**Hand-over after the joinery visit**

The customer makes door frames, casings and skirting, and lacquers them by hand. They want an automatic spray cell that wooden profiles pass straight through, so that nobody stands in the mist. Two similar firms have asked for the same. Count on 25 a year.

**Work**
- Profiles up to 450 mm wide and 200 mm high, from 0.6 m long, with up to 80 kg in the cell at once.
- Feed speed 6 to 20 m/min.
- Undersides must stay clean. Nothing that touches the work may pass on wet lacquer.

**Guns**
- Four of their automatic low-pressure guns, each with a 12.7 mm mounting hole and about 2 kg with full hoses.
- The setter must reach the guns from both long sides, and see them while they spray.

**Air and safety**
- Some lacquers and all cleaners are solvent-based. Electrical parts must suit the vapour, and metal near the spray must be earthed. EN 16985 applies.
- Air must enter the work openings at 0.5 m/s or more.
- The site has no drain for dirty water.

**Site**
- The feed tables at both ends stay, at 930 mm.
- Floor space is 4.5 by 2.4 m with the cell shut, under a 2.5 m ceiling.
- Given connections: 500 mm exhaust duct, 400 V three-phase 32 A, and air at 6 bar.
- Their forklift lifts 2,000 kg.

**Upkeep**
- One person must be able to open up whatever gets dirty every day, without tools.

**Cost**
- €45,000 to build, bought units included.

**Our means**
- We have machining, sheet-metal, welding and painting shops. The usual subcontractors do castings, forgings, mouldings, extrusions, rubber, glass and plating.

**Design reasoning**

**What carries wet work without marking it**

Rollers or cross bars could carry pieces of 0.6 m, but every one of them collects lacquer and would need its own cleaner. A paper-covered carrier stays clean, but at 20 m/min and 0.6 m width it eats 720 m² of paper an hour. I choose a 600 mm belt on a flat steel bed and wash the belt on every turn. Edge covers leave at least 506 mm between their lips, enough for 450 mm work.

The belt runs over 140 mm drums 3,700 mm apart. Eighty kilograms of work and the upper belt drag with about 0.3 × 85 × 9.81 = 250 N. I allow as much again for the cleaner. At 72 mm radius, 500 N needs 36 Nm; a 0.75 kW gearmotor at 25:1 gives 115 Nm and about 25 m/min. An inverter brings it down to 6 m/min. The drive drum is rubber lagged and crowned. It has 45 mm of take-up. An air cylinder swings a roller under the return run by ±10 mm to steer the belt.

**Getting the lacquer off the belt, and the cleaner out**

At the nose drum a thin acetal blade scrapes the belt into a sloping trough. Below it, a 110 mm chromed roller turns against the belt, wetted by solvent sprays, and two FKM wipers dry the belt. The sheet and plate of the wash box are stainless 304, because paint and solvent stand in them.

The customer's table blocks the way forward, so the cleaner leaves sideways. It first sinks 30 mm, which takes wipers and side plates below the drum and the scraper clear of the belt. An 80 mm cylinder at 3.5 bar lifts with 5,027 mm² × 0.35 MPa = 1,760 N. I estimate the filled box at about 1,400 N, which leaves some 250 N for the roller and the rest for the blades; the box must still be weighed. The trolley then runs 650 mm to the left on ball guides. That brings all 700 mm of the box out from under the belt; a run of 550 mm would leave the last 100 mm there. For this run the beams reach 1,045 mm to the right.

**Four guns that stay where they are put**

A reciprocating gun with a 250 mm fan, overlapping by half, would have to cross about 700 mm every 0.375 s at 20 m/min. That is nearly 1.9 m/s plus reversals, with drives inside a solvent zone. Profiles keep one section all along, so four fixed guns can coat them. Hand-set arms also serve the cost aim: no motors, encoders or reducers.

Each arm has two 30 × 2 mm stainless tubes, 570 and 460 mm long, in slit clamps on a 40 mm roof rod. Stretched out level, with gun and hoses 0.9 m away, it loads the shoulder with about 30 Nm. An M8 pinch screw at 8 kN holds 2 × 0.12 × 8,000 × 0.020 = 38 Nm. That is only 1.3 times the load, above a setter's hands, so each shoulder clamp has two M8 screws side by side on the rod, for 76 Nm. Friction varies and it must be tested. If all four arms lean the same way, two 6 mm dowels stop the rod turning: 120 Nm / (2 × 0.0145 m) = 4.1 kN each, or 146 MPa in shear. The softest steel pin to ISO 2338, at 125 HV, shears at about 240 MPa.

The cell needs 16 clamps, 400 a year. That does not pay for a die, so they are milled from 6061 bar, with straight bores and saw-cut slits. They stay bare, to earth the guns through the rod.

**Where the air goes**

There is no drain, so the filters are dry. Four fans in the roof cap push air down through mats. Beside the belt, sloping trays with pleated card catch the mist, and boxes below lead to a cross duct with cartridges. A fan casing some 670 mm high on the roof would pass the 2.5 m ceiling. Beside the cabin it would take the aisle. Under the infeed half of the conveyor the room is free.

The fan draws 12,000 m³/h, or 3.3 m³/s. The card covers 2 × 0.505 × 1.6 = 1.6 m², so the air meets it at 2 m/s, about twice what such card likes. This stays open: before release the card must grow to about 3.3 m², or the exhaust, slowed by its inverter to some 6,000 m³/h, must be shown to clear mist and vapour. The ceiling fans have one speed, so slowing the exhaust also eats into the inward flow at the openings. That balance is the first thing to measure. A speed control that lets the ceiling fans follow the exhaust is missed. The cabinet's cable entry is full and its rails nearly so, so the unit, its place and its leads must be worked out, and so must the least flow that thins the vapour. A pressure switch keeps ceiling fans and guns off when the exhaust fails.

**A frame for glass, doors and cables**

Bolted aluminium profile needs no welding, but its slots collect lacquer and every joint needs earthing. I weld the frame from 90 × 90 × 5 mm S235 tube, sawn square and drilled in jigs, and hang 2 mm sheet on it.  The wall takes an M5 thread; M8 and M12 get turned bushes, welded in flush. At 25 a year, sawing, laser cutting, folding and turning need no costly tooling, which serves the cost aim again.

Toughened glass cannot be drilled later and a welded frame moves. So the pane holders are drilled and tapped after welding, to the pane's template, and nylon bushes have 1 mm of play all round in the glass.

A side-hung door would sweep 1.4 m of aisle along the cell, in the setter's way. Mine are hinged at the top and open 85°. Open, a door weighs on its hinges with about 118 Nm; two 220 N struts on a 290 mm lever give 128 Nm. The margin of 8% is thin for struts that lose gas with age, so they are a wear part, and the door must be weighed and their force settled before release. Each door also has a prop that holds it open, as the 2 mm between strut and glass leave no room for a locking sleeve. It is a slotted acetal bar, 384 mm long, which the setter hangs over the 387 mm of bare rod on an open strut. The rod then leans by 24°, so the bar stays on by its own weight. If both struts fail, it carries 118 Nm / 0.29 m = 407 N, against some 4.5 kN that would buckle it. When the door is shut the bar lies inside on the sill, where loose steel would have to be earthed. Acetal can't be earthed, though, and charges when it is rubbed, so the zone assessment must cover the bar too. Shut, the struts pass 27 mm inboard of the hinge and hold the door closed.

**Lines, assembly and service**

Power cabinet and fluid panel stand beside the infeed, away from the trolley. Cables run inside posts and conveyor rails, and reach the cleaner through an energy chain. Gun hoses run through the arm tubes, with loops at elbow and gun; when an arm is set far from its usual place they must be drawn through or cut anew.

The welded frame comes first, then exhaust boxes, duct and fan. The conveyor passes through the end opening and gets its drums and belt. Front panel, trolley and wash box follow, then rod and arms, glass, doors, roof and controls. Ceiling mats come out from below, and the card lifts out of its trays. One star knob frees the trolley and four free the wash pan.

**Check against the brief**

- **Work size:** met. There are 506 mm between the covers and 220 mm under the soft flap at each opening. Guns must be raised for tall work.
- **Length and load of work:** length met, load not shown. Eighty kilograms weigh 785 N, for which the stress and sag of the 3 mm bed sheet must be worked out before release. The bed is continuous, which settles the length.
- **Speed:** met, up to about 25 m/min; 6 m/min is about 12 Hz at the motor.
- **Clean undersides:** to be tested with the customer's lacquers.
- **Guns:** mounting on 12.7 mm pins and view through both doors met. Access is met from each gun's own side, where it hangs 0.69 to 0.76 m in. From the other side it is 1.15 to 1.21 m, beyond an arm's reach, so the customer must say whether every gun has to be reached from both. Clamp grip to be tested.
- **Inward air, 0.5 m/s:** to be tested, with the filter weakness above; the ceiling fans' speed control is missed.
- **Solvent vapour and EN 16985:** to be tested. Lamp, roller motor, door switches and trolley switch are Ex types, and so are edge sensor, encoder and junction box at the nose, which sit beside open solvent. The ceiling fans, the photocells, the pressure switch on the duct, the stop buttons, the control box, the power cabinet, the fluid panel's valves and the motors of belt and exhaust fan are ordinary units. Any that the zone assessment reaches must be replaced or moved out of the zone. The same holds for the acetal door props, which can charge when rubbed.
- **Earthing:** to be tested by measuring every gun and all other metal near the spray.
- **No drain:** met, with dry filters and solvent that circulates from its own tray.
- **Table height:** met, belt top at 930 mm.
- **Floor and ceiling:** met. Length is 3,950 mm, or 3,995 mm at full take-up; width about 2,090 mm shut; height 2,233 mm over the roof screws.
- **Connections:** met, with 5.5 + 0.75 + 0.18 + 0.72 + 0.18 = 7.3 kW of rated power on an inlet good for 1.73 × 400 × 32 = 22 kVA, and air at 6 bar. The fan is ordered with an outlet of 498 mm outside, so the 500 mm duct slips over it; one of 510 mm would need a clamped sleeve on site.
- **Mass:** 1,800 kg is below the forklift's 2,000 kg, but the cell's middle lies about 0.95 m in from its side. Rated at the usual 0.5 m, with forks 0.4 m ahead of its axle, the truck lifts 2,000 × 0.9 / 1.35 = 1,330 kg there. Cleaner, conveyor, doors and glass must travel separately; the rest is to be weighed and tested against its load chart.
- **Daily cleaning without tools:** reach partly met, push to be tested. Knobs free trolley and pan, and the run of 650 mm brings the roller 650 − 330 − 300 = 20 mm clear of the belt, and the blades 45 mm. A run of 550 mm would leave 80 mm of the roller and 55 mm of the blades under it. The left drum plate, its bearing and the shaft's end reach 408 mm out, so they still stand over the roller's last 408 − 320 = 88 mm, with 22 mm between plate and roller. Whether a brush cleans it there is to be tested; if not, the run must grow by 88 mm, and beams, guides and chain with it, and the end stop and the lock's lug must move. The pan slides out forward and still overlaps the belt's width by some 25 mm, so the table's legs must leave it that room. The push needed to move the trolley is to be tested. Its beams reach 1,045 mm to the right, within the cell's width. The lock's lug stands 60 mm to the left of its mount's middle; in the middle, the home switch's flag would strike it after about 590 mm. At the end of the run the flag stops only 4 mm short of the lug, and the rubber buffer may give more than that under a hard push; this is to be tested, and a solid stop added if the flag strikes. The energy chain has nine links in its lower run, for 2 × 9 × 38.5 = 693 mm; eight would end at 616 mm.
- **Cost:** not costed; this must be done against the €45,000 before release. Hand-set arms, standard bought units and parts without tooling serve it.

The model that follows doesn't have the ceiling fans' speed control, which must be drawn in before release. Only the lifting plan can wait until the first delivery.

design.py (build123d, millimetres) builds the pieces and their assembly, and ends with product, the parts list, where each made piece names the folder of its shop programs. Part 1 of 7:

FILE: design.py
"""Through-feed spray cell for wooden profiles: cabin, belt conveyor, belt cleaner, four gun arms, exhaust and controls.

x runs across the belt, y along it from the outfeed face of the cabin toward the infeed, z up from the floor."""

from itertools import combinations, cycle
from math import acos, atan2, copysign, cos, degrees, hypot, radians, sin, sqrt, tan

from build123d import *


# ---- Cabin frame
WIDTH, LENGTH, HEIGHT = 1904, 1800, 2230
TUBE, TUBE_WALL, LIGHT_WALL, LUG_SHEET = 90, 5, 3, 5  # a wall that is tapped takes M5 for a full diameter
HALF, MID_Y = WIDTH / 2, LENGTH / 2
INNER, POST_X, POST_Y = HALF - TUBE, HALF - TUBE / 2, TUBE / 2
SPAN_X, SPAN_Y = WIDTH - 2 * TUBE, LENGTH - 2 * TUBE
BASE_Z, SILL_Z, SIDE_SILL_Z, HEADER_Z = 55, 778, 1090, 2000
DECK_Z, EAVE_Z, UNDER_SILL_Z = BASE_Z + TUBE, HEADER_Z + TUBE, SILL_Z - TUBE
UPRIGHT_X = 300
BEARER_YS = (500, LENGTH - 500)
STRINGER_X, LEG_Y, PROP_Y = 470, 2960, 2520  # tail frame under the infeed
LEG_HOLE_ZS = (230, 640)
PLUG, PLUG_T, FOOT_THREAD = TUBE - 2 * TUBE_WALL, 20, 20
WAY_D, TOP_WAY_D, SILL_WAY_D, LEAD_WAY_D, SILL_WAY_X = 50, 44, 30, 16, -10  # cable ways in the frame
BUSH_D, BUSH_L, MOUNT_BOSS_D, WELD_CHAMFER = 16, 15, 25, 2  # welded in flush where a wall takes M8 or M12
EARTH_SILL_X, EARTH_RAIL_AT, EARTH_HOOD_AT = 450, (2440, 830), (-470, 1152)
EARTH_WING_AT, EARTH_CABIN_AT = (-110, 14), (1730, 830)  # on a wing tray's rim, and on the rail below it
LOW_WAY_Z, REAR_WAY_Z, RISER_WAY_Z = 370, 780, 880
MULLION, MULLION_Y = 40, 250
RACEWAY_DEEP, RACEWAY_WALL, RACEWAY_Y, RACEWAY_END_X = 60, 2, 55, -225

# ---- Panels and roof
SHEET = 2
PANEL_HALF, PANEL_LOW, PANEL_TOP, SIDE_PANEL_TOP = 905, 100, 735, 1045
PANEL_XS, PANEL_ZS = (-800, -390, 0, 390, 800), (122, 712)
PANEL_HOLE, PANEL_SLOT = 5.8, 7.5  # long rows of M5: ISO 273 coarse, and at the ends slots that the screws' heads cover
SIDE_PANEL_YS, SIDE_PANEL_ZS = (-750, -250, 250, 750), (122, 1022)  # from the cabin's middle
INFILL_YS, INFILL_ZS = (65, MULLION_Y), (1150, 1550, 1930)
RECESS_X, RECESS_Z, RECESS_W, RECESS_H, RECESS_DEEP = -595, 196, 170, 96, 55
BEZEL_W, BEZEL_H, BEZEL_SCREW = 204, 132, (93, 47)
BLANK_D, BLANKS = 16, ((-700, 295), (700, 550))
COUPLING_XS = (-57, -19, 19, 57)
CHAIN_WAY_X = 385
ROOF_T, ROOF_FOOT, ROOF_LIP, ROOF_SCREW_IN, LID_SCREW_IN = 3, 50, 26, 38, 16
ROOF_END_XS, ROOF_SIDE_YS = (-750, -250, 250, 750), (-600, 0, 600)
LID_XS, LID_YS = (-800, -270, 270, 800), (300, 800)
BLOWER_X, BLOWER_Y, BLOWER_D, BLOWER_BOLTS = 480, 450, 400, (190, 100)
GRILLE_SLOT, GRILLE_PITCH, GRILLE_COUNT = 8, 14, 27  # too narrow for a finger
GRID_Z, GRID_X, GRID_W, GRID_L, GRID_RIM, GRID_T, MAT_T = 2045, 449, 818, 532, 25, 2, 20
GRID_SLOT, GRID_PITCH, GRID_COUNT = (88, 16), (108, 34), (7, 14)
LEDGE_W, LEDGE_T, SPINE_W, SPINE_H = 30, 5, 150, 50

# ---- Glazing
PANE_T, PANE_Y, PANE_GAP, NYLON_T = 8, 6, 5, 1.6
PANE_HOLE, PANE_WASHER_D, PANE_WASHER_T = 12, 24, 2
DOOR_HOLE, DOOR_WASHER_D, GRIP_H, GRIP_FOOT = 10, 18, 55, 8
GLASS_PLAY = 1  # round each bush in its hole; the threads behind the panes are drilled after welding
NOTCH_HALF, NOTCH_Z = 356, 1182
STRIP_Z, STRIP_H, STRIP_T = 1150, 52, 2
TAB_T, TAB_Y = 8, PANE_Y + PANE_T + NYLON_T
TOP_TAB_X, TOP_TAB_W, TOP_TAB_REACH = 668, 52, 113
SIDE_TAB_Z, SIDE_TAB_W, SIDE_TAB_REACH = 1168, 40, 96
PANE_POST_X, PANE_POST_W, PANE_POST_REACH = 400, 18, 234
DOOR_Y, DOOR_L, DOOR_RAIL, DOOR_TOP = 990, 1430, 40, 1994
DOOR_PANE_T, DOOR_PANE_LOW, DOOR_PANE_TOP = 6, 1095, 1950
STILE_T, STILE_IN, STILE_L, STILE_OFF, DOOR_SEAT_T = 20, 10, 660, 670, 3
DOOR_SCREW_ZS, DOOR_HANDLE_Z, DOOR_HANDLE_PITCH = (1340, 1620, 1900), 1150, 150
HINGE_X, HINGE_Z, HINGE_YS, HINGE_HOLE_Y, HINGE_HOLE_Z = HALF + 7, 1997, (400, LENGTH - 400), 18, 23
DOOR_OPEN, BUFFER_T = 85, 8
STILE_X = HALF - STILE_IN - STILE_T / 2
STRUT_LOW, STRUT_HIGH, STRUT_OFF = (STILE_X, 1215), (STILE_X, 1700), 15  # inboard of the hinge, so that the struts also hold the door shut
STRUT_SHOULDER, STRUT_PLAY = 20, 0.5  # the eyes' end play on their shoulder screws
DOOR_PROP_W, DOOR_PROP_L, DOOR_PROP_SLOT, DOOR_PROP_Y = 25, 384, (10.5, 18), 1300  # an open strut has 387 of bare rod
DOOR_STOP_Z, DOOR_SWITCH_Z, DOOR_STOP_Y = 1315, 1375, DOOR_Y + STILE_OFF
DOOR_LEAD_X = POST_X - 13

# ---- Conveyor
BELT_Z, BELT_W, BELT_T, DRUM_D, DRUM_L = 930, 600, 2, 140, 660
NOSE_Y, DRUM_CENTRES = -620, 3700
TAIL_Y, BELT_MID_Y = NOSE_Y + DRUM_CENTRES, NOSE_Y + DRUM_CENTRES / 2
BED_Z = BELT_Z - BELT_T
DRUM_Z = BED_Z - DRUM_D / 2
RETURN_Z = DRUM_Z - DRUM_D / 2 - BELT_T
RAIL_X, RAIL_T, RAIL_FLANGE, RAIL_L, RAIL_HOLE_X = 350, 5, 40, 3500, 330
CROSS, CROSS_YS = 40, (-250, 350, 1000, 1460, 2110, 2710)
BED_W, BED_L, BED_T = 616, 1775, 3
RAIL_FOOT_X, RAIL_FOOT_YS, RAIL_FOOT_T = 385, (57, LENGTH - 57, LEG_Y), 15
PLATE_T, PLATE_R, PLATE_H, PLATE_L, PLATE_EAR = 12, 80, 120, 325, 76
PLATE_SLOTS, TAKE_UP, LET_IN = (140, 220), 45, 5  # the drive drum's take-up stretches the belt by 1.1 %
STAY_AT, STAY_D, STAY_L = 95, 22, 46
JACK_X, JACK_GAP, JACK_T, JACK_L = 385, 15, 15, 90
NIP_GAP, NIP_W, NIP_T, NIP_END_T, NIP_REACH, NIP_SCREW = 4, 40, 8, 6, 92, (72, 22)  # guard at the drive drum
PLATE_X = RAIL_X + PLATE_T
DRUM_BOLTS, DRUM_RING, DRUM_RING_L = 92, 1.5, 43  # UCF207
SHAFT_D, JOURNAL_D, DRIVE_D, ENCODER_D, SHAFT_FIT = 40, 35, 30, 12, 0.02
SHAFT_END, GEARBOX_W, ENCODER_L = PLATE_X + STAY_L, 120, 44
DRUM_WALL, LAGGING_T, DISC_T, DISC_IN = 7, 3, 10, 10
CROWN, CROWN_FLAT = 0.6, 220  # the lagging falls off toward its ends, and keeps the belt in the middle
DRIVE_KEY, DRIVE_KEY_X = (8, 7, 70), -SHAFT_END - GEARBOX_W / 2  # DIN 6885
MOTOR_RISE, HOOD_Z, HOOD_L, HOOD_W, HOOD_T, HOOD_SCREW = 115, 1185, 480, 200, 5, (40, 170)
HOOD_X = HOOD_T - 2 - SHAFT_END - HOOD_L / 2  # its flange lies on the gearbox's face
COVER_T, COVER_IN, COVER_RISE = 2, 255, 14
LONG_COVER, SHORT_COVER = 1680, 460
FLARE_L, FLARE_IN = 150, 2  # the infeed covers steer stray work inside the others
SHORT_COVER_YS = (-240, LENGTH + 240)
LONG_COVER_HOLES, SHORT_COVER_HOLES = (-780, -260, 260, 780), (-180, 180)
EDGE_SENSOR_Y, PHOTOCELL_Y, SENSOR_PITCH = -496, 2320, 24
RAIL_WAY_YS, RAIL_WAY_Z = (-180, 2400), 904
CENTRING_Y, CENTRING_D, CENTRING_TRAVEL, CENTRING_RISE = 2540, 60, 10, 36  # the roller lifts the return run, so that it can steer it
YOKE_NOTCH = (18, 100)  # in the rails' lower flanges
HANGER_Y, HANGER_W, HANGER_Z, HANGER_SCREW_Z, HANGER_PITCH = 2580, 180, 650, 835, 120
YOKE_X, YOKE_W, YOKE_T, YOKE_Z, YOKE_SEAT = 318, 60, 6, 702, 3.4
YOKE_PIVOT_X, YOKE_REST_X, YOKE_PIN_X, CENTRING_BODY_Y = -270, 280, 220, 2595

# ---- Exhaust
WING_SLOPE, WING_Z, WING_W, WING_L, WING_RIM = 16, 893, 515, 1610, 25
WING_X = RAIL_X + WING_RIM * sin(radians(WING_SLOPE))
PLEAT_H, PLEAT_PITCH = 42, 50
BOX_IN, BOX_OUT, BOX_L, BOX_LEDGE, BOX_SCREW_XS = 352, 860, 1614, 35, (450, 760)
PORT_X, PORT_Z, PORT = 605, 420, 430  # from each exhaust box into the cross duct
FOAM_W, FOAM_T, FOAM_SQUEEZE = 20, 10, 3
DUCT_HALF, DUCT_DEEP, DUCT_LOW, DUCT_TOP, DUCT_END_T = 850, 300, 150, 688, 3
CARTRIDGE_T, CARTRIDGE_Y, HATCH_SCREW = 48, 1950, (45, 160)
FINGER_NOTCH = (92, 80)  # beside a cartridge, under its hatch
FAN_Z, FAN_INLET_D, FAN_Y, FAN_W, FAN_SPIGOT_D, FAN_SPIGOT_Y = 400, 400, 2122, 320, 488, 245  # the outlet's collar is 10 wider, and enters the site's 500 duct
FAN_MOUNT_YS, FAN_MOUNT_H, FAN_FOOT_H = (2280, 2800), 30, 50  # the feet are angles
FAN_SEAL_T, FAN_SEAL_GAP, FAN_TAP_X = 15, 10, 232
FAN_DOOR_X, FAN_DOOR_W, FAN_DOOR_H, FAN_DOOR_T, FAN_DOOR_SCREW = 356, 250, 230, 3, (112, 70)

# ---- Cleaner trolley and lift
GUIDE_H, GUIDE_RAIL_H, GUIDE_BOLTS, GUIDE_PITCH, GUIDE_END = 40, 22, 35, 60, 20  # size 25 ball guide
MOUNT_W, MOUNT_T, MOUNT_LOW, MOUNT_TOP, MOUNT_BOLT_ZS = 110, 12, 110, 550, (260, 390)
BEAM_H, BEAM_DEEP, BEAM_WALL, BEAM_LEFT, BEAM_RIGHT, BEAM_ZS = 100, 50, 8, -380, 1045, (155, 480)
SEAT, RAIL_SEAT_W, BLOCK_SEAT_W = 1.5, 24, 50  # the guides' seats are milled after welding
TOOLING_X, TOOLING_Y = 170, 135
TRACK_Y = -SHEET - MOUNT_T - GUIDE_H
BEAM_BACK = TRACK_Y + SEAT
BEAM_FRONT, BEAM_TIE_W = BEAM_BACK - BEAM_DEEP, 30
TRACK_XS, WITHDRAWAL = (*range(-360, 1020, 2 * GUIDE_PITCH), 1020), 650
STOP_X, STOP_Z, STOP_W, STOP_OUT, STOP_H = 350, 290, 20, 34, 40
BUMPER_Y, BUMPER_D, BUMPER_L, BUMPER_LUG_T = -33, 30, 20, 10
HOME_GAP, HOME_LAP, HOME_WAY_D, HOME_WAY_Z = 2, 2, 12, 560  # a flag on the upper beam slides under the home switch, and at home ends just past its axis
FLAG_X, FLAG_L, FLAG_W, FLAG_T = 330, 20, 18, 12
LOCK_X, LOCK_Y, LOCK_Z = -360, -72, BEAM_ZS[1] + BEAM_H / 2 + 4  # the withdrawn trolley's home flag ends just short of the lock
CARRIAGE_HALF, CARRIAGE_LOW, CARRIAGE_TOP, CARRIAGE_T = 270, 120, 660, 10
LIFT, LIFT_X, LIFT_RAIL_ZS, LIFT_BLOCK_ZS = 30, 220, (335, 395, 515, 635), (455, 575)
CARRIAGE_Y = BEAM_FRONT - CARRIAGE_T
LIFT_GAP = GUIDE_H - 2 * SEAT
BACK_Y, WALL_T = CARRIAGE_Y - LIFT_GAP, 10
RAM_Y, RAM_Z, RAM_BOLTS, RAM_STROKE, SHELF_T = -180, 255, 72, 40, 12
RAM_PORT_ZS = (12, RAM_STROKE + 42)
LIFT_STOP_X, ANVIL_Z, LIFT_STOP_Z, LIFT_STOP_L = 120, 585, 610, 60
LIFT_FLOAT = 1  # regulated air holds the wash roller against the belt; the stop screws stand this far off
CHAIN_W, CHAIN_H, CHAIN_SIDE, CHAIN_BAR = 54, 38, 5, 3.5
LINK_PITCH, LINK_BEND, LINK_LIMIT, LINK_PIN, LOWER_LINKS = 38.5, 30, 40, 10, 9
CHAIN_R = LINK_PITCH / 2 / tan(radians(LINK_BEND / 2))
CHAIN_FIXED_X, CHAIN_ARM_X, CHAIN_ARM, CHAIN_ARM_Z, CHAIN_END_L = 479, (400, 705), 60, 508, 43.5
CHAIN_Y = BEAM_FRONT - CHAIN_ARM / 2
CHAIN_REST_Z, CHAIN_REST_T, CHAIN_REST_REACH = CHAIN_ARM_Z - 2 * CHAIN_R - CHAIN_H / 2, 6, 80

# ---- Wash box
WASH_X, WASH_LOW, WASH_TOP, WASH_FRONT = 340, 400, 768, -688
WASH_OUT = WASH_X + WALL_T
ROLLER_D, ROLLER_WALL, ROLLER_SHAFT_D, ROLLER_JOURNAL_D = 110, 5, 25, 20
ROLLER_Z = RETURN_Z - ROLLER_D / 2
ROLLER_BOLTS, ROLLER_RING_L = 90, 33  # UCFL204
SEAL_STRETCH = 0.4
SPROCKET_X, SPROCKET_W, SPROCKET_HUB, TEETH, CHAIN_PITCH = 385, 7, 25, 17, 12.7  # ISO 606 08B-1
SPROCKET_R = CHAIN_PITCH / 2 / sin(radians(180 / TEETH))
SPROCKET_KEY = (6, 6, 18)  # DIN 6885
ROLLER_CHAIN_LINKS, ROLLER_CHAIN_W = 84, 17
CHAIN_CENTRES = (ROLLER_CHAIN_LINKS - TEETH) / 2 * CHAIN_PITCH
WORM_X, WORM_Y, WORM_FOOT, WORM_BOLTS, WORM_SHELF_T = 458, -520, 50, (56, 70), 6
WORM_JACK, WORM_STUD_L, WORM_STUD_IN = 16, 45, 12  # the gearbox stands on studs, and is let down by up to 10 to take up the chain
WORM_Z = ROLLER_Z - sqrt(CHAIN_CENTRES ** 2 - (WORM_Y - NOSE_Y) ** 2)
GUARD_OFF, GUARD_W, GUARD_RIM, GUARD_SCREW = 50, 46, 45, (140, 15)
BAR_H, BAR_T, BLADE_L, BLADE_H, BLADE_T, BLADE_OUT = 32, 12, 610, 45, 3, 17
BLADE_XS, BLADE_SCREW_DOWN, BAR_END_DOWNS = (-280, -140, 0, 140, 280), 29, (31, 43)  # from the blade's edge
BLADE_HOLE, CLAMP_STRIP_T, WIPER_PRESS = 11, 8, 0.5  # the wide holes let a blade be set
SCRAPE_ANGLE, WIPER_YS, FILM_GAP = 25, (-440, -340), 0.2  # the metering blade lets a film of solvent through to the belt
SCRAPER_T, SCRAPER_RISE, SCRAPER_SET = 1.5, 11, 0.8  # a doctor blade, which the belt bends aside with about 100 N
HORN_CLEAR = 5  # between the side plates and the drum plates
SCRAPE_Y = NOSE_Y - (DRUM_D / 2 + BELT_T) * cos(radians(SCRAPE_ANGLE)) + SCRAPER_SET
SCRAPE_Z = DRUM_Z - (DRUM_D / 2 + BELT_T) * sin(radians(SCRAPE_ANGLE)) - SCRAPER_RISE
TROUGH_LEFT, TROUGH_L, TROUGH_W, TROUGH_RIM, TROUGH_Z, TROUGH_FALL, TROUGH_BACK_Z = -365, 770, 82, 37, 768, 2.5, 803
THIN = 1.5  # stainless sheet
CHUTE_L, CHUTE_FALL = 95, 45
PAN_T, PAN_HALF, PAN_LOW, PAN_TOP = 3, 345, 430, 682
KNOB_X, KNOB_ZS, LUG_T = 360, (490, 605), 15
HOPPER_HALF, HOPPER_LOW, HOPPER_TOP, HOPPER_BACK, HOPPER_Z, HOPPER_FALL = 335, 590, 672, -190, 604, 3
SLIDE_T, SLIDE_H, SLIDE_RAMP, SLIDE_PLAY = 8, 15, (25, 8), 1  # the pan runs between two ledges a side
NOZZLE_XS, NOZZLE_RUN = (-210, 0, 210), 115
SEAL_T, SEAL_SQUEEZED = 2, 1.6
DRAIN_X, DRAIN_Z, DRAIN_D, DRAIN_R = 75, 617, 20, 30
FEED_D, FEED_R, FEED_Y, FEED_Z, FEED_LOW_Z, FEED_PITCH, FEED_START_X, FEED_IN = 10, 20, -720, 671, 550, 150, -245, 20
DRAIN_WALL, FEED_WALL, FEED_PORT = 2, 1, 5
HANDLE_X, HANDLE_ZS, HANDLE_T = 262, (523, 624), 6
HANDLE_SEAL_T = 1  # under the heads of the upper handle screws, which stand in the solvent
TRAY_FRONT, TRAY_L, TRAY_Z, TRAY_H, TRAY_PORT = -760, 250, 243, 80, (-735, 305)
CARRIER, CARRIER_T, CARRIER_L, TRAY_STOP_H, TRAY_PLAY = 30, 3, 310, 15, 1
PUMP_Y, PUMP_Z, PUMP_OUT, PUMP_BOLTS, BRACKET_T = -590, 499, 122, (100, 70), 5
BRACKET_SCREWS, REGULATOR_OUT, REGULATOR_BACK, REGULATOR_UP = (45, 60), 209, 115, 262

# ---- Roof rod, lamp and arms
ROD_D, ROD_Z, ROD_HANGER_T, ROD_HANGER_TOP, ROD_HANGER_R, DOWEL_UP = 40, 1732, 10, 150, 52, 14.5
ROD_L, HANGER_LAP = SPAN_Y - 2 * ROD_HANGER_T, 80
LAMP_X, LAMP_Z, LAMP_L, LAMP_W, LAMP_BAR, LAMP_GLAND_X = -176, 1838, 1480, 88, 40, 26
LAMP_SCREW_Y, LAMP_SLOT = LAMP_L / 2 + 14, 12  # the lamp's lugs are slotted
MANIFOLD_Z, MANIFOLD_SCREW, MANIFOLD_XS, MANIFOLD_ZS = 1940, 45, (-13, -39, 13, 39), (-22, 0, 22)
ARM_D, ARM_WALL, UPPER_L, LOWER_L, PIN_D, PIN_L = 30, 2, 570, 460, 12.7, 115
PIN_HEAD_D, PIN_HEAD_T = 18, 4
CLAMP_T, CLAMP_PLAY, SLIT, COLLAR_T = 44, 0.05, 2, 8
SHOULDER_OFFSET, ELBOW_OFFSET, WRIST_OFFSET, GUN_OFFSET = 40, 24, 26, 55
SHOULDER_W, ELBOW_W, WRIST_W = 60, 44, 30
SHOULDER_SCREW_YS = (-11, 11)  # two screws pinch the rod
# y of the upper tube, its angle, its stub behind the rod, reach to the elbow, lower tube's angle, its stub above the elbow, gun clamp below the elbow, gun's angle
ARMS = {
    "front right": (290, -36.5, 85, 402, -102.5, 93, 330, -105),
    "rear right": (1000, -35.5, 70, 380, -114, 70, 300, -60),
    "front left": (1250, 196, 35, 477, -66.5, 34, 390, -70),
    "rear left": (1520, 192, 50, 437, -68.5, 34, 370, -100),
}
# How far a loosened joint goes before the arm meets the ceiling, the lamp, the rod, a pane, a hanger or its neighbour:
# shoulder, elbow, the elbow block inward, the shoulder clamp along the rod, and the gun clamp up its tube
ARM_RANGES = {
    "front right": ([-68, 135], [-245, 102], -350, [-143, 610], -293),
    "rear right": ([-66.5, 138], [-245, 96], -328, [-610, 206], -263),
    "front left": ([-139, 30], [-72, 106], -412.4, [-206, 167], -338.2),
    "rear left": ([-145, 26], [-72, 174], -372.7, [-167, 158], -317.8),
}

# ---- Controls and fluid panel
ENCLOSURE_Y, ENCLOSURE_W, ENCLOSURE_LOW, ENCLOSURE_DEEP, ENCLOSURE_CHAMFER = 140, 260, 1080, 104, 50
ENCLOSURE_H, ENCLOSURE_Z = HEADER_Z - ENCLOSURE_LOW, (HEADER_Z + ENCLOSURE_LOW) / 2
ENCLOSURE_SCREW, ENCLOSURE_WAY = (80, 26), (160, 1170)
SCREEN_Z, SCREEN_CUT, BUTTON_Z, BUTTON_YS = 1650, (192, 138), 1520, (-60, 0, 60)
DIN_ZS, DIN_L, DIN_SCREW_YS = (1830, 1410, 1280), 220, (-30, 70)
CABINET_Y, CABINET_Z, CABINET_W, CABINET_H, CABINET_DEEP = 2740, 460, 580, 600, 250
CABINET_X, CABINET_LIP, CHASSIS_T, CHASSIS_OFF = STRINGER_X + TUBE / 2, 25, 3, 14
LID_SCREW_ZS = (-250, 0, 250)
INVERTERS = {"Fan inverter": (-110, 90, 140, 260, 170), "Belt inverter": (30, 140, 72, 150, 140), "Roller inverter": (130, 140, 72, 150, 140)}  # y, z, width, height, depth
CABINET_DIN_Z, CABINET_DIN_L, SIGNAL_DIN_AT = -170, 420, (110, -35)
SIDE_STOP_AT, LEFT_STOP_AT = (520, 900), (1400, 900)
WALL_OUT, ISOLATOR_OUT, INLET_Z, CABINET_SWITCH_Z, COOLER_Z, COOLER_CUT = 140, 55, -200, 200, -200, 125  # on the cabinet's side walls
ENCLOSURE_EARTHS, FLOOR_EARTH, LID_EARTH, TOP_EARTHS = ((-30, 1200), (-80, 1200)), (40, 200), (200, -240), ((-255, 45), (265, 45))
PAINT_PUMP_Y, PAINT_PUMP_Z, FLUID_T = 2830, 330, 8
VALVE_COUNT, VALVE_PITCH = 10, 10.5
VALVES_AT, AIR_UNIT_AT, PAINT_UNIT_AT, UNIT_PITCH = (2660, 590), (2660, 420), (2660, 220), 130
LIFT_UNIT_AT = (2550, 290)
PORT_D, PORT_PITCH, PORT_L = 20.96, 1.814, 12  # G1/2

X, Y, Z = Vector(1, 0, 0), Vector(0, 1, 0), Vector(0, 0, 1)
BASED = (Align.CENTER, Align.CENTER, Align.MIN)
CLEAR = {4: 4.5, 5: 5.5, 6: 6.6, 8: 9, 10: 11, 12: 13.5, 16: 17.5}
CLINCH_HOLE = 6.4  # for an M5 self-clinching nut
SIDES = (1, -1)
TURN = Pos(0, LENGTH, 0) * Rot(0, 0, 180)  # front to rear and right to left, about the cabin's middle


# ======== Placing and sketching

def at(point, up=Z, along=None):
    """The place at a point with its z axis along `up`."""
    up = Vector(up)
    return Location(Plane(point, x_dir=along or (Y if abs(up.X) > 0.9 else X), z_dir=up))


def swung(point, angle):
    """The place at a point with its x axis turned up from +x by the angle, about y."""
    return Pos(point) * Rot(0, -angle, 0)


def spot(place, *point):
    return (place * Pos(*point)).position


def way(place, direction):
    return spot(place, *direction) - place.position


def square(x, y):
    return [(a * x, b * y) for a in SIDES for b in SIDES]


def outline(corners):
    """A face through corners (x, y), or (x, y, radius) where rounded."""
    with BuildSketch() as face:
        Polygon(*[c[:2] for c in corners], align=None)
        for c in corners:
            if len(c) > 2:
                fillet(face.vertices().sort_by_distance((c[0], c[1], 0))[0], c[2])
    return face.sketch


def bend_radius(t):
    return {3: 4, 4: 5, 5: 5, 6: 8, 12: 16}.get(t, t)


def folded(points, t):
    """The section of a sheet of thickness t, folded along the middle line through the points."""
    points, r = [Vector(p) for p in points], bend_radius(t)
    runs = [(b - a).normalized() for a, b in zip(points, points[1:])]
    faces = {1: [], -1: []}
    for p, before, after in zip(points, [runs[0], *runs], [*runs, runs[-1]]):
        mitre, turn = Z.cross(before + after) / (1 + before.dot(after)), before.cross(after).Z
        for s in SIDES:
            corner = p + mitre * (s * t / 2)
            faces[s].append((corner.X, corner.Y) if abs(turn) < 1e-6 else (corner.X, corner.Y, r if turn * s > 0 else r + t))
    return outline(faces[1] + faces[-1][::-1])


def flange(a, b, t, height, up=1):
    """Folds a flange onto the edge a to b of a sheet that lies on z = 0 to the left of that edge; height is overall."""
    a, b, out = Vector(*a, t / 2), Vector(*b, t / 2), bend_radius(t) + t / 2
    run = (b - a).normalized()
    section = folded([(-1, 0), (out, 0), (out, up * (height - t / 2))], t)
    extrude(Plane(a, x_dir=run.cross(Z), z_dir=-run) * section, (b - a).length, dir=run)


def pan(w, l, t, heights, up=1):
    """A sheet of w x l overall with flanges at its -y, +x, +y and -x edges; a height of 0 leaves that edge flat."""
    back = [(bend_radius(t) + t) * bool(h) for h in heights]
    x0, x1, y0, y1 = -w / 2 + back[3], w / 2 - back[1], -l / 2 + back[0], l / 2 - back[2]
    block(x0, x1, y0, y1, 0, t)
    corners = [(x0, y0), (x1, y0), (x1, y1), (x0, y1), (x0, y0)]
    for a, b, height in zip(corners, corners[1:], heights):
        if height:
            flange(a, b, t, height, up)


def block(x0, x1, y0, y1, z0, z1, mode=Mode.ADD):
    with Locations(((x0 + x1) / 2, (y0 + y1) / 2, (z0 + z1) / 2)):
        Box(abs(x1 - x0), abs(y1 - y0), abs(z1 - z0), mode=mode)


def boss(d, points, direction, length, mode=Mode.ADD):
    with Locations(*[at(p, direction) for p in points]):
        Cylinder(d / 2, length, align=BASED, mode=mode)


def drill(d, points, direction, depth):
    boss(d, points, direction, depth, Mode.SUBTRACT)


def pierce(d, points, t):
    """Holes through a sheet that lies on z = 0."""
    drill(d, [(x, y, 0) for x, y in points], Z, t)


def slots(length, width, points, t, angle=0):
    """Slots through a sheet that lies on z = 0, at the angle to x."""
    with BuildSketch() as faces, Locations(*points):
        SlotOverall(length, width, rotation=angle)
    extrude(faces.sketch, t, mode=Mode.SUBTRACT)


def screw_rows(xs, ys, t):
    """Holes for long rows of M5 screws along x, with a slot at each end."""
    pierce(PANEL_HOLE, [(x, y) for x in xs[1:-1] for y in ys], t)
    slots(PANEL_SLOT, PANEL_HOLE, [(x, y) for x in (xs[0], xs[-1]) for y in ys], t)


def hexagon(flats, point, direction, length, mode=Mode.ADD):
    with BuildSketch() as face:
        RegularPolygon(flats / 2, 6, major_radius=False)
    extrude(at(point, direction) * face.sketch, length, dir=direction, mode=mode)


def turned(profile, mode=Mode.ADD):
    """Revolves a profile of (radius, z) about z."""
    revolve(Plane.XZ * outline(profile), Axis.Z, mode=mode)


def box_tube(w, h, wall, length, along):
    """Hollow section about the origin, w on the axis that follows `along`, h on the next."""
    with BuildSketch() as section:
        RectangleRounded(w, h, 2 * wall)
        RectangleRounded(w - 2 * wall, h - 2 * wall, wall, mode=Mode.SUBTRACT)
    plane = Plane(along * (-length / 2), x_dir=(along.Z, along.X, along.Y), z_dir=along)
    extrude(plane * section.sketch, length, dir=along)


def pipe(d, wall, points, radius):
    """Tube bent through the points."""
    with BuildLine() as path:
        FilletPolyline(*points, radius=radius)
    with BuildSketch() as section:
        Circle(d / 2)
        Circle(d / 2 - wall, mode=Mode.SUBTRACT)
    sweep(at(points[0], (Vector(points[1]) - Vector(points[0])).normalized()) * section.sketch, path.line)


# ======== Standard parts

def shank(d, length):
    turned([(0, 0), (0, -length), (d / 2 - 0.6, -length), (d / 2, 0.6 - length), (d / 2, 0)])


def socket_screw(d, length):  # ISO 4762
    head, key = {4: (7, 3), 5: (8.5, 4), 6: (10, 5), 8: (13, 6), 10: (16, 8), 12: (18, 10), 16: (24, 14)}[d]
    with BuildPart() as screw:
        shank(d, length)
        turned([(0, 0), (head / 2, 0), (head / 2, 0.9 * d), (head / 2 - 0.1 * d, d), (0, d)])
        hexagon(key, (0, 0, d), -Z, 0.55 * d, Mode.SUBTRACT)
    return screw.part


def button_screw(d, length):  # ISO 7380
    head, key = {5: (9.5, 3), 6: (10.5, 4), 8: (14, 5)}[d]
    with BuildPart() as screw:
        shank(d, length)
        turned([(0, 0), (head / 2, 0), (head / 2, 0.08 * d), (0.45 * head, 0.22 * d), (0.25 * head, 0.55 * d), (0, 0.55 * d)])
        hexagon(key, (0, 0, 0.55 * d), -Z, 0.35 * d, Mode.SUBTRACT)
    return screw.part


def countersunk_screw(d, length):  # ISO 10642
    with BuildPart() as screw:
        shank(d, length)
        turned([(0, 0), (1.12 * d, 0), (d / 2, -0.62 * d), (0, -0.62 * d)])
        hexagon(4, (0, 0, 0), -Z, 0.4 * d, Mode.SUBTRACT)
    return screw.part


def set_screw(d, length):  # ISO 4026
    with BuildPart() as screw:
        shank(d, length)
        hexagon(d / 2, (0, 0, 0), -Z, 0.39 * d, Mode.SUBTRACT)
    return screw.part


def shoulder_screw(length):  # ISO 7379, shoulder 10 on M8
    with BuildPart() as screw:
        shank(8, 13)
        turned([(0, 0), (4.99, 0), (4.99, length), (8, length), (8, length + 7), (0, length + 7)])
        hexagon(5, (0, 0, length + 7), -Z, 4, Mode.SUBTRACT)
    return screw.part


FLATS = {5: 8, 6: 10, 10: 16, 12: 18, 16: 24, 20: 30}


def hex_bolt(d, length):  # ISO 4017
    with BuildPart() as bolt:
        shank(d, length)
        hexagon(FLATS[d], (0, 0, 0), Z, 0.625 * d)
    return bolt.part


def nut(d, height):  # ISO 4032, ISO 4035
    with BuildPart() as ring:
        hexagon(FLATS[d], (0, 0, 0), Z, height)
        pierce(d, [(0, 0)], height)
    return ring.part


def lock_nut():  # ISO 7040 M10
    with BuildPart() as ring:
        hexagon(FLATS[10], (0, 0, 0), Z, 8.4)
        turned([(5, 8.4), (7.5, 8.4), (7.5, 10.3), (6.4, 11.4), (5, 11.4)])
        pierce(10, [(0, 0)], 8.4)
    return ring.part


def clinch_nut():  # M5
    with BuildPart() as ring:
        turned([(2.5, -0.9), (CLINCH_HOLE / 2, -0.9), (CLINCH_HOLE / 2, 0), (4.35, 0), (4.35, 2), (2.5, 2)])
    return ring.part


def weld_nut():  # DIN 929 M12
    with BuildPart() as ring:
        hexagon(19, (0, 0, 0), Z, 10)
        pierce(12, [(0, 0)], 10)
    return ring.part


def clinch_stud():  # M5 x 12
    with BuildPart() as pin:
        turned([(0, 0), (2.5, 0), (2.5, 11.4), (1.9, 12), (0, 12)])
    return pin.part


def ring_lug():  # DIN 46234 5-6, its barrel along x
    with BuildPart() as lug:
        Cylinder(5, 1, align=BASED)
        block(0, 15, -2.5, 2.5, 0, 1)
        boss(5.6, [(9, 0, 3)], X, 6)
        pierce(5.3, [(0, 0)], 1)
    return lug.part


def washer(bore, d, t):
    with BuildPart() as ring:
        Cylinder(d / 2, t, align=BASED)
        pierce(bore, [(0, 0)], t)
    return ring.part


def glass_bush(bore, hole, glass, d, t):
    """Flanged bush that lines a hole in a pane; its flange stands on z = 0."""
    with BuildPart() as bush:
        turned([(bore / 2, 0), (d / 2, 0), (d / 2, t), (hole / 2 - GLASS_PLAY, t), (hole / 2 - GLASS_PLAY, t + glass - 0.5), (bore / 2, t + glass - 0.5)])
    return bush.part


def dowel(d, length):  # ISO 2338
    with BuildPart() as pin:
        Cylinder(d / 2, length, align=BASED)
        chamfer(pin.edges().filter_by(GeomType.CIRCLE), 0.1 * d)
    return pin.part


def parallel_key(w, h, length):  # DIN 6885 A, lying along x on z = 0
    with BuildPart() as key:
        with BuildSketch():
            SlotOverall(length, w)
        extrude(amount=h)
    return key.part


def star_knob():  # DIN 6336 with an M8 stud
    with BuildPart() as knob:
        shank(8, 16)
        Cylinder(11, 16, align=BASED)
        with BuildSketch(Plane.XY.offset(16)):
            Circle(29)
            with PolarLocations(37, 7):
                Circle(11, mode=Mode.SUBTRACT)
        extrude(amount=16)
    return knob.part


def tube_cap(w, h, wall):
    """Push-in plug for a hollow section that ends on z = 0."""
    with BuildPart() as cap:
        with BuildSketch():
            RectangleRounded(w, h, 2 * wall)
        extrude(amount=3)
        with BuildSketch():
            RectangleRounded(w - 2 * wall, h - 2 * wall, wall)
            RectangleRounded(w - 2 * wall - 4, h - 2 * wall - 4, wall - 2, mode=Mode.SUBTRACT)
        extrude(amount=-12)
    return cap.part


def grommet(d, t, bore=None):
    """Rubber grommet for a hole of d in a wall that lies on z = 0."""
    with BuildPart() as ring:
        lip, inside = d / 2 + (1.5 if d > 20 else 0.8), (bore or d - 4) / 2
        turned([(inside, -1.5), (lip, -1.5), (lip, 0), (d / 2, 0), (d / 2, t), (d / 2 + 3, t), (d / 2 + 3, t + 2), (inside, t + 2)])
    return ring.part


def blanking_plug():
    with BuildPart() as plug:
        r = BLANK_D / 2
        turned([(0, SHEET), (r - 1.2, SHEET), (r - 1.2, -5), (r - 0.3, -5), (r + 0.4, -0.6), (r + 0.4, 0), (r, 0), (r, SHEET), (r + 2, SHEET), (r + 1, SHEET + 1.5), (0, SHEET + 2)])
    return plug.part


# ======== Cabin frame: one weldment of square tube; each tube lies about its own middle

FACE = TUBE / 2
POST_MID = (BASE_Z + EAVE_Z) / 2
RACEWAY_Z = HEADER_Z - TUBE / 2


def wall_holes(d, normal, points, half=FACE, wall=TUBE_WALL):
    """Holes through the wall of a tube that looks along `normal`; the points lie in the tube's middle plane."""
    drill(d, [Vector(p) + normal * half for p in points], -normal, wall + (1.5 if d > 20 else 0.01))


def post():
    box_tube(TUBE, TUBE, TUBE_WALL, EAVE_Z - BASE_Z, Z)


def front_post(side):
    post()
    wall_holes(5, X * side, [(0, INFILL_YS[0] - POST_Y, z - POST_MID) for z in INFILL_ZS])
    for normal in (X * -side, Y):
        wall_holes(WAY_D, normal, [(0, 0, LOW_WAY_Z - POST_MID)])


def rear_post(side):
    post()
    wall_holes(BUSH_D, -Y, [(side * (STRUT_LOW[0] - POST_X), 0, STRUT_LOW[1] - POST_MID)])
    wall_holes(LEAD_WAY_D, -Y, [(side * (DOOR_LEAD_X - POST_X), 0, DOOR_SWITCH_Z - POST_MID)])  # door switch lead
    for normal in (Y, -Y):
        wall_holes(WAY_D, normal, [(0, 0, REAR_WAY_Z - POST_MID)])
    wall_holes(WAY_D, Y, [(0, 0, RISER_WAY_Z - POST_MID)])


def make_front_right_post():
    with BuildPart() as tube:
        front_post(1)
    return tube.part


def make_front_left_post():
    with BuildPart() as tube:
        front_post(-1)
        wall_holes(TOP_WAY_D, X, [(0, RACEWAY_Y - POST_Y, RACEWAY_Z - POST_MID)])
    return tube.part


def make_rear_right_post():
    with BuildPart() as tube:
        rear_post(1)
    return tube.part


def make_rear_left_post():
    with BuildPart() as tube:
        rear_post(-1)
        wall_holes(TOP_WAY_D, X, [(0, POST_Y - RACEWAY_Y, RACEWAY_Z - POST_MID)])
    return tube.part


def make_end_base():
    with BuildPart() as tube:
        box_tube(TUBE, TUBE, TUBE_WALL, SPAN_X, X)
        wall_holes(5, -Y, [(x, 0, PANEL_ZS[0] - BASE_Z - FACE) for x in PANEL_XS])
    return tube.part


def make_end_sill():
    with BuildPart() as tube:
        box_tube(TUBE, TUBE, TUBE_WALL, SPAN_X, X)
        wall_holes(5, -Y, [(x, 0, PANEL_ZS[1] - SILL_Z + FACE) for x in PANEL_XS])
        wall_holes(BUSH_D, Z, [(s * RAIL_FOOT_X, RAIL_FOOT_YS[0] - POST_Y, 0) for s in SIDES])
    return tube.part


def make_end_header():
    with BuildPart() as tube:
        box_tube(TUBE, TUBE, TUBE_WALL, SPAN_X, X)
        wall_holes(5, Z, [(x, ROOF_SCREW_IN - FACE, 0) for x in ROOF_END_XS])
    return tube.part


def make_side_base():
    with BuildPart() as tube:
        box_tube(TUBE, TUBE, TUBE_WALL, SPAN_Y, Y)
        wall_holes(5, X, [(0, y, SIDE_PANEL_ZS[0] - BASE_Z - FACE) for y in SIDE_PANEL_YS])
    return tube.part


def side_sill():
    box_tube(TUBE, TUBE, TUBE_WALL, SPAN_Y, Y)
    wall_holes(5, X, [(0, y, SIDE_PANEL_ZS[1] - SIDE_SILL_Z + FACE) for y in SIDE_PANEL_YS])


def make_left_sill():
    with BuildPart() as tube:
        side_sill()
    return tube.part


def make_right_sill():
    with BuildPart() as tube:
        side_sill()
        for normal in (Z, -Z):
            wall_holes(SILL_WAY_D, normal, [(SILL_WAY_X, ENCLOSURE_WAY[0] - MID_Y, 0)])  # control cable
    return tube.part


def make_side_header():
    with BuildPart() as tube:
        box_tube(TUBE, TUBE, TUBE_WALL, SPAN_Y, Y)
        wall_holes(5, Z, [(FACE - ROOF_SCREW_IN, y, 0) for y in ROOF_SIDE_YS])
        wall_holes(5, X, [(0, y - MID_Y + s * HINGE_HOLE_Y, HINGE_Z + HINGE_HOLE_Z - HEADER_Z - FACE) for y in HINGE_YS for s in SIDES])
    return tube.part


def make_bearer():
    with BuildPart() as tube:
        box_tube(TUBE, TUBE, TUBE_WALL, SPAN_X, X)
        wall_holes(5, Z, [(s * x, 0, 0) for x in BOX_SCREW_XS for s in SIDES])
    return tube.part


UPRIGHT_MID = (DECK_Z + UNDER_SILL_Z) / 2


def make_front_upright():
    with BuildPart() as tube:
        box_tube(TUBE, TUBE, TUBE_WALL, UNDER_SILL_Z - DECK_Z, Z)
        drill(MOUNT_BOSS_D, [(0, -FACE, z - UPRIGHT_MID) for z in MOUNT_BOLT_ZS], Y, TUBE)
    return tube.part


def weld_bush(d, length, thread, depth):
    """Its weld lies in the chamfer and is dressed flush."""
    turned([(0, 0), (d / 2 - WELD_CHAMFER, 0), (d / 2, -WELD_CHAMFER), (d / 2, -length), (0, -length)])
    drill(thread, [(0, 0, 0)], -Z, depth)


def make_mount_boss():  # leads the trolley's bolts into both walls of the upright
    with BuildPart() as bar:
        weld_bush(MOUNT_BOSS_D, TUBE, 12, 24)
    return bar.part


def make_thread_bush():
    with BuildPart() as bush:
        weld_bush(BUSH_D, BUSH_L, 8, BUSH_L)
    return bush.part


def make_rear_upright():
    with BuildPart() as tube:
        box_tube(TUBE, TUBE, TUBE_WALL, UNDER_SILL_Z - DECK_Z, Z)
    return tube.part


STRINGER_L = LEG_Y - FACE - LENGTH
TAIL_SILL_HALF = STRINGER_X + FACE - TUBE_WALL
LEG_MID = (BASE_Z + UNDER_SILL_Z) / 2


def make_stringer():
    with BuildPart() as tube:
        box_tube(TUBE, TUBE, TUBE_WALL, STRINGER_L, Y)
        wall_holes(BUSH_D, Z, [(0, y - LENGTH - STRINGER_L / 2, 0) for y in FAN_MOUNT_YS])
    return tube.part


def make_leg():
    with BuildPart() as tube:
        box_tube(TUBE, TUBE, TUBE_WALL, UNDER_SILL_Z - BASE_Z, Z)
        wall_holes(BUSH_D, X, [(0, 0, z - LEG_MID) for z in LEG_HOLE_ZS])
    return tube.part


def make_cabinet_post():
    with BuildPart() as tube:
        box_tube(TUBE, TUBE, TUBE_WALL, UNDER_SILL_Z - DECK_Z, Z)
        wall_holes(BUSH_D, X, [(0, 0, z - UPRIGHT_MID) for z in LEG_HOLE_ZS])
    return tube.part


def make_tail_tie():
    with BuildPart() as tube:
        box_tube(TUBE, TUBE, TUBE_WALL, 2 * STRINGER_X - TUBE, X)
    return tube.part


def make_tail_sill():
    with BuildPart() as tube:
        box_tube(TUBE, TUBE, TUBE_WALL, 2 * TAIL_SILL_HALF, X)
        wall_holes(BUSH_D, Z, [(s * RAIL_FOOT_X, 0, 0) for s in SIDES])
        wall_holes(5, Z, [(s * EARTH_SILL_X, 0, 0) for s in SIDES])
    return tube.part


def make_foot_plug():
    with BuildPart() as plug:
        with BuildSketch():
            RectangleRounded(PLUG, PLUG, TUBE_WALL)
            Circle(FOOT_THREAD / 2, mode=Mode.SUBTRACT)
        extrude(amount=PLUG_T)
    return plug.part


def levelling_foot():
    with BuildPart() as foot:
        turned([(0, 0), (37, 0), (37, 9), (33, 14), (14, 22), (FOOT_THREAD / 2, 22), (FOOT_THREAD / 2, 110), (0, 110)])
        hexagon(22, (0, 0, 20), Z, 8)
    return foot.part


MULLION_MID = (SIDE_SILL_Z + HEADER_Z) / 2


def mullion(side):
    box_tube(MULLION, MULLION, TUBE_WALL, HEADER_Z - SIDE_SILL_Z, Z)
    wall_holes(5, X * side, [(0, 0, z - MULLION_MID) for z in INFILL_ZS], MULLION / 2)
    wall_holes(BUSH_D, Y, [(0, 0, STRUT_LOW[1] - MULLION_MID)], MULLION / 2)


def make_right_mullion():
    with BuildPart() as tube:
        mullion(1)
    return tube.part


def make_left_mullion():
    with BuildPart() as tube:
        mullion(-1)
    return tube.part


def make_raceway():
    with BuildPart() as tube:
        box_tube(RACEWAY_DEEP, TUBE, RACEWAY_WALL, INNER + RACEWAY_END_X, X)
    return tube.part


def make_ceiling_ledge():
    with BuildPart() as bar:
        Box(LEDGE_W, SPAN_Y, LEDGE_T)
    return bar.part


def end_ledge(side):
    """It lies along an end header, from the ceiling beam to the side ledge."""
    block(side * SPINE_W / 2, side * (INNER - LEDGE_W), 0, LEDGE_W, 0, LEDGE_T)


def make_right_end_ledge():
    with BuildPart() as bar:
        end_ledge(1)
    return bar.part


def make_left_end_ledge():
    with BuildPart() as bar:
        end_ledge(-1)
        block(LAMP_X - LAMP_W / 2 - 0.2, LAMP_X + LAMP_W / 2 + 0.2, 0, LUG_SHEET, 0, LEDGE_T, Mode.SUBTRACT)
    return bar.part


def make_ceiling_beam():
    with BuildPart() as tube:
        box_tube(SPINE_H, SPINE_W, LIGHT_WALL, ROD_L, Y)
    return tube.part


def tab(width, reach):
    """A pane holder with its round end about the tapped hole at the origin, and its root at x = reach."""
    with BuildSketch() as face:
        Circle(width / 2)
        Rectangle(reach, width, align=(Align.MIN, Align.CENTER))
        Circle(4, mode=Mode.SUBTRACT)
    extrude(face.sketch, TAB_T)


def make_top_tab():
    with BuildPart() as plate:
        tab(TOP_TAB_W, TOP_TAB_REACH)
    return plate.part


def make_side_tab():
    with BuildPart() as plate:
        tab(SIDE_TAB_W, SIDE_TAB_REACH)
    return plate.part


def make_pane_post():
    with BuildPart() as plate:
        tab(PANE_POST_W, PANE_POST_REACH)
    return plate.part


TOP_TAB_HOLES = [(s * TOP_TAB_X, HEADER_Z - TOP_TAB_REACH) for s in SIDES]
SIDE_TAB_HOLES = [(s * (INNER - SIDE_TAB_REACH), SIDE_TAB_Z) for s in SIDES]
PANE_POST_HOLES = [(s * PANE_POST_X, SILL_Z + PANE_POST_REACH) for s in SIDES]
PANE_HOLES = TOP_TAB_HOLES + SIDE_TAB_HOLES + PANE_POST_HOLES
DOOR_STOP_X = STILE_X - STILE_T / 2 - BUFFER_T - LUG_SHEET


def make_door_stop():  # carries the buffer and the door switch
    with BuildPart() as plate:
        root, low = LENGTH - TUBE - DOOR_STOP_Y, DOOR_STOP_Z - DOOR_SWITCH_Z - 18
        extrude(outline([(root, low), (root, 20), (-18, 20, 6), (-18, low, 6)]), LUG_SHEET, dir=Z)
        pierce(12, [(0, 0)], LUG_SHEET)
    return plate.part


def make_rod_hanger():
    with BuildPart() as plate:
        top = HEADER_Z - ROD_Z
        with BuildSketch():
            Circle(ROD_HANGER_R)
            lean = atan2(ROD_HANGER_TOP / 2, top) - (radians(90) - acos(ROD_HANGER_R / hypot(ROD_HANGER_TOP / 2, top)))
            x, y = ROD_HANGER_R * cos(lean), -ROD_HANGER_R * sin(lean)
            Polygon((x, y), (ROD_HANGER_TOP / 2, top), (ROD_HANGER_TOP / 2, top + HANGER_LAP), (-ROD_HANGER_TOP / 2, top + HANGER_LAP), (-ROD_HANGER_TOP / 2, top), (-x, y), align=None)
        extrude(amount=ROD_HANGER_T)
        pierce(CLEAR[12], [(0, 0)], ROD_HANGER_T)
        pierce(6, [(0, DOWEL_UP)], ROD_HANGER_T)  # the dowel keeps the rod from turning
        pierce(8, [(s * MANIFOLD_SCREW, MANIFOLD_Z + 40 - ROD_Z) for s in SIDES], ROD_HANGER_T)
    return plate.part


def make_lamp_hanger():
    with BuildPart() as plate:
        top = HEADER_Z + HANGER_LAP - LAMP_Z
        extrude(outline([(-LAMP_W / 2, -6, 4), (LAMP_W / 2, -6, 4), (LAMP_W / 2, top), (-LAMP_W / 2, top)]), LUG_SHEET, dir=Z)
        pierce(LEAD_WAY_D, [(LAMP_GLAND_X, RACEWAY_Z - LAMP_Z)], LUG_SHEET)  # lamp cable
    return plate.part


def make_lamp_bar():
    with BuildPart() as tube:
        box_tube(LAMP_BAR, LAMP_BAR, TUBE_WALL, SPAN_Y - 2 * LUG_SHEET, Y)
        wall_holes(5, -Z, [(0, s * LAMP_SCREW_Y, 0) for s in SIDES], LAMP_BAR / 2)
    return tube.part

def tube_lamp():
    with BuildPart() as lamp:
        block(-LAMP_W / 2, LAMP_W / 2, -LAMP_L / 2, LAMP_L / 2, -30, 0)
        fillet(lamp.edges().filter_by(Axis.Z), 8)
        r = LAMP_W / 2 - 2
        extrude(Plane.XZ * outline([(-r, -30), (-r, -85, 36), (r, -85, 36), (r, -30)]), LAMP_L / 2 - 6, both=True)
        block(-12, 12, -LAMP_L / 2 - 26, LAMP_L / 2 + 26, -3, 0)
        slots(LAMP_SLOT, CLEAR[5], [(0, s * LAMP_SCREW_Y) for s in SIDES], -3, 90)
        boss(20, [(LAMP_GLAND_X, -LAMP_L / 2, -17)], -Y, 16)
    return lamp.part


# ======== Panels, roof and ceiling

PANEL_MID = (PANEL_LOW + PANEL_TOP) / 2


def end_panel():
    with BuildSketch() as face:
        RectangleRounded(2 * PANEL_HALF, PANEL_TOP - PANEL_LOW, 4)
    extrude(face.sketch, SHEET)
    screw_rows(PANEL_XS, [z - PANEL_MID for z in PANEL_ZS], SHEET)


def window(x, y, w, h, t, r=6):
    with BuildSketch() as face:
        RectangleRounded(w, h, r)
    extrude(Pos(x, y) * face.sketch, t, mode=Mode.SUBTRACT)


def make_front_panel():
    with BuildPart() as panel:
        end_panel()
        window(RECESS_X, RECESS_Z - PANEL_MID, RECESS_W - 10, RECESS_H - 10, SHEET)
        pierce(CLEAR[12], [(s * UPRIGHT_X, z - PANEL_MID) for s in SIDES for z in MOUNT_BOLT_ZS], SHEET)
        pierce(40, [(CHAIN_WAY_X, LOW_WAY_Z - PANEL_MID)], SHEET)
        pierce(HOME_WAY_D, [(CHAIN_WAY_X, HOME_WAY_Z - PANEL_MID)], SHEET)
        pierce(BLANK_D, [(x, z - PANEL_MID) for x, z in BLANKS], SHEET)
        pierce(CLINCH_HOLE, [(RECESS_X + x, RECESS_Z + z - PANEL_MID) for x, z in square(*BEZEL_SCREW)], SHEET)
    return panel.part


def make_recess_frame():
    with BuildPart() as plate:
        with BuildSketch():
            RectangleRounded(BEZEL_W, BEZEL_H, 4)
        extrude(amount=SHEET)
        window(0, 0, RECESS_W - 14, RECESS_H - 12, SHEET, 3)
        pierce(CLEAR[5], square(*BEZEL_SCREW), SHEET)
    return plate.part


def make_rear_panel():
    with BuildPart() as panel:
        end_panel()
        for s in SIDES:
            window(s * PORT_X, PORT_Z - PANEL_MID, PORT, PORT, SHEET, 20)
            window(s * STRINGER_X, PANEL_LOW - PANEL_MID, TUBE + 16, 2 * (DECK_Z + 2 - PANEL_LOW), SHEET, 4)
    return panel.part


SIDE_PANEL_MID = (PANEL_LOW + SIDE_PANEL_TOP) / 2
STOP_BOX_PITCH = 84


def side_panel(y, z):
    """With the holes for a stop button at y from its middle."""
    with BuildSketch() as face:
        RectangleRounded(LENGTH - TUBE, SIDE_PANEL_TOP - PANEL_LOW, 4)
    extrude(face.sketch, SHEET)
    screw_rows(SIDE_PANEL_YS, [row - SIDE_PANEL_MID for row in SIDE_PANEL_ZS], SHEET)
    pierce(CLINCH_HOLE, [(y, z - SIDE_PANEL_MID + s * STOP_BOX_PITCH / 2) for s in SIDES], SHEET)
    pierce(12, [(y, z - SIDE_PANEL_MID)], SHEET)


def make_left_panel():
    with BuildPart() as panel:
        side_panel(MID_Y - LEFT_STOP_AT[0], LEFT_STOP_AT[1])
    return panel.part


def make_right_panel():
    with BuildPart() as panel:
        side_panel(SIDE_STOP_AT[0] - MID_Y, SIDE_STOP_AT[1])
    return panel.part


def make_infill():
    with BuildPart() as panel:
        with BuildSketch():
            RectangleRounded(INFILL_YS[1] - INFILL_YS[0] + 30, HEADER_Z - SIDE_SILL_Z + 50, 4)
        extrude(amount=SHEET)
        pierce(CLEAR[5], [(s * (INFILL_YS[1] - INFILL_YS[0]) / 2, z - MULLION_MID) for s in SIDES for z in INFILL_ZS], SHEET)
    return panel.part


def make_coupling_recess():
    with BuildPart() as recess:
        pan(RECESS_W, RECESS_H, SHEET, [RECESS_DEEP] * 4)
        pierce(16.5, [(x, 0) for x in COUPLING_XS], SHEET)
    return recess.part


def coupling():
    """Self-sealing air outlet for a hand tool: a bulkhead tee, M16x1.5 through the wall on z = 0."""
    with BuildPart() as tee:
        block(-11, 11, -11, 11, -24, 0)
        boss(14, [(-15, 0, -13)], X, 30)
        turned([(0, 0), (8, 0), (8, 15), (7.5, 15), (7.5, 26), (6.5, 27), (0, 27)])
        drill(9, [(0, 0, 27)], -Z, 14)
        drill(8, [(-15, 0, -13)], X, 30)
    return tee.part


ROOF_H = HEIGHT - SHEET - EAVE_Z


def make_roof_end():
    with BuildPart() as channel:
        t = ROOF_T / 2
        extrude(Plane.YZ * folded([(ROOF_FOOT, t), (t, t), (t, ROOF_H - t), (ROOF_LIP, ROOF_H - t)], ROOF_T), HALF, both=True)
        pierce(PANEL_HOLE, [(x, ROOF_SCREW_IN) for x in ROOF_END_XS], ROOF_T)
        drill(CLINCH_HOLE, [(x, LID_SCREW_IN, ROOF_H) for x in LID_XS], -Z, ROOF_T)
    return channel.part


def make_roof_side():
    with BuildPart() as channel:
        web, end = ROOF_H / 2 - ROOF_T - bend_radius(ROOF_T), MID_Y - ROOF_T - 0.5
        block(-end, end, -web, web, 0, ROOF_T)
        flange((ROOF_FOOT + 1 - MID_Y, -web), (MID_Y - ROOF_FOOT - 1, -web), ROOF_T, ROOF_FOOT)
        flange((MID_Y - ROOF_LIP - 1, web), (ROOF_LIP + 1 - MID_Y, web), ROOF_T, ROOF_LIP)
        drill(PANEL_HOLE, [(y, -ROOF_H / 2, ROOF_SCREW_IN) for y in ROOF_SIDE_YS], Y, ROOF_T)
        drill(CLINCH_HOLE, [(s * (MID_Y - y), ROOF_H / 2, LID_SCREW_IN) for y in LID_YS for s in SIDES], -Y, ROOF_T)
    return channel.part


LID_SIDE_HOLES = [(s * (HALF - LID_SCREW_IN), y) for y in LID_YS for s in SIDES]
LID_HOLES = [(x, LID_SCREW_IN) for x in LID_XS] + LID_SIDE_HOLES
BLOWER_HOLES = square(*BLOWER_BOLTS)


def make_roof_sheet():
    with BuildPart() as sheet:
        edge, inside = MID_Y - 2 * SHEET - 0.25, HALF - ROOF_LIP - 4
        with BuildSketch():
            Rectangle(WIDTH, edge, align=(Align.CENTER, Align.MIN))
            for k in range(GRILLE_COUNT):
                x = (k - GRILLE_COUNT // 2) * GRILLE_PITCH
                length = round(sqrt((BLOWER_D / 2 - 4) ** 2 - (abs(x) + GRILLE_SLOT / 2) ** 2)) - 5
                with Locations(*[(s * BLOWER_X + x, BLOWER_Y + e * (length / 2 + 5)) for s in SIDES for e in SIDES]):
                    Rectangle(GRILLE_SLOT, length, mode=Mode.SUBTRACT)
        extrude(amount=SHEET)
        flange((inside, edge), (-inside, edge), SHEET, 40, -1)
        screw_rows(LID_XS, [LID_SCREW_IN], SHEET)
        slots(PANEL_SLOT, PANEL_HOLE, LID_SIDE_HOLES, SHEET)
        pierce(CLEAR[6], [(s * BLOWER_X + x, BLOWER_Y + y) for s in SIDES for x, y in BLOWER_HOLES], SHEET)
    return sheet.part


def blower_frame():
    with BuildPart() as frame:
        r = BLOWER_D / 2
        turned([(r, 0), (r + 26, 0), (r + 26, -8), (r + 3, -8), (r + 3, -115), (r, -115)])
        with Locations((0, 0, -111)), PolarLocations(0, 2, 0, 180):
            Box(BLOWER_D + 2, 12, 8)
        boss(92, [(0, 0, -115)], Z, 45)
        boss(20, [(0, 0, -70)], Z, 30)
        drill(6, [(x, y, 0) for x, y in BLOWER_HOLES], -Z, 8)
    return frame.part


def blower_rotor():
    with BuildPart() as rotor:
        turned([(10.05, -69.9), (50, -69.9), (50, -22), (0, -22), (0, -39.9), (10.05, -39.9)])
        blade = outline([(44, -22), (185, -52, 12), (185, 52, 12), (44, 22)])
        for k in range(5):
            tilt = Rot(0, 0, 72 * k) * Pos(0, 0, -47) * Rot(25, 0, 0)
            extrude(tilt * blade, 2, dir=way(tilt, Z))
    return rotor.part


def make_ceiling_grid():
    """It slides toward the beam, and drops out past the side ledge for a new mat."""
    with BuildPart() as grid:
        pan(GRID_W, GRID_L, GRID_T, [GRID_RIM] * 4)
        with BuildSketch():
            for s in SIDES:
                with Locations((s * GRID_PITCH[0] / 4, s * GRID_PITCH[1] / 2)), GridLocations(GRID_PITCH[0], 2 * GRID_PITCH[1], GRID_COUNT[0], GRID_COUNT[1] // 2):
                    Rectangle(*GRID_SLOT)
        extrude(amount=GRID_T, mode=Mode.SUBTRACT)
    return grid.part
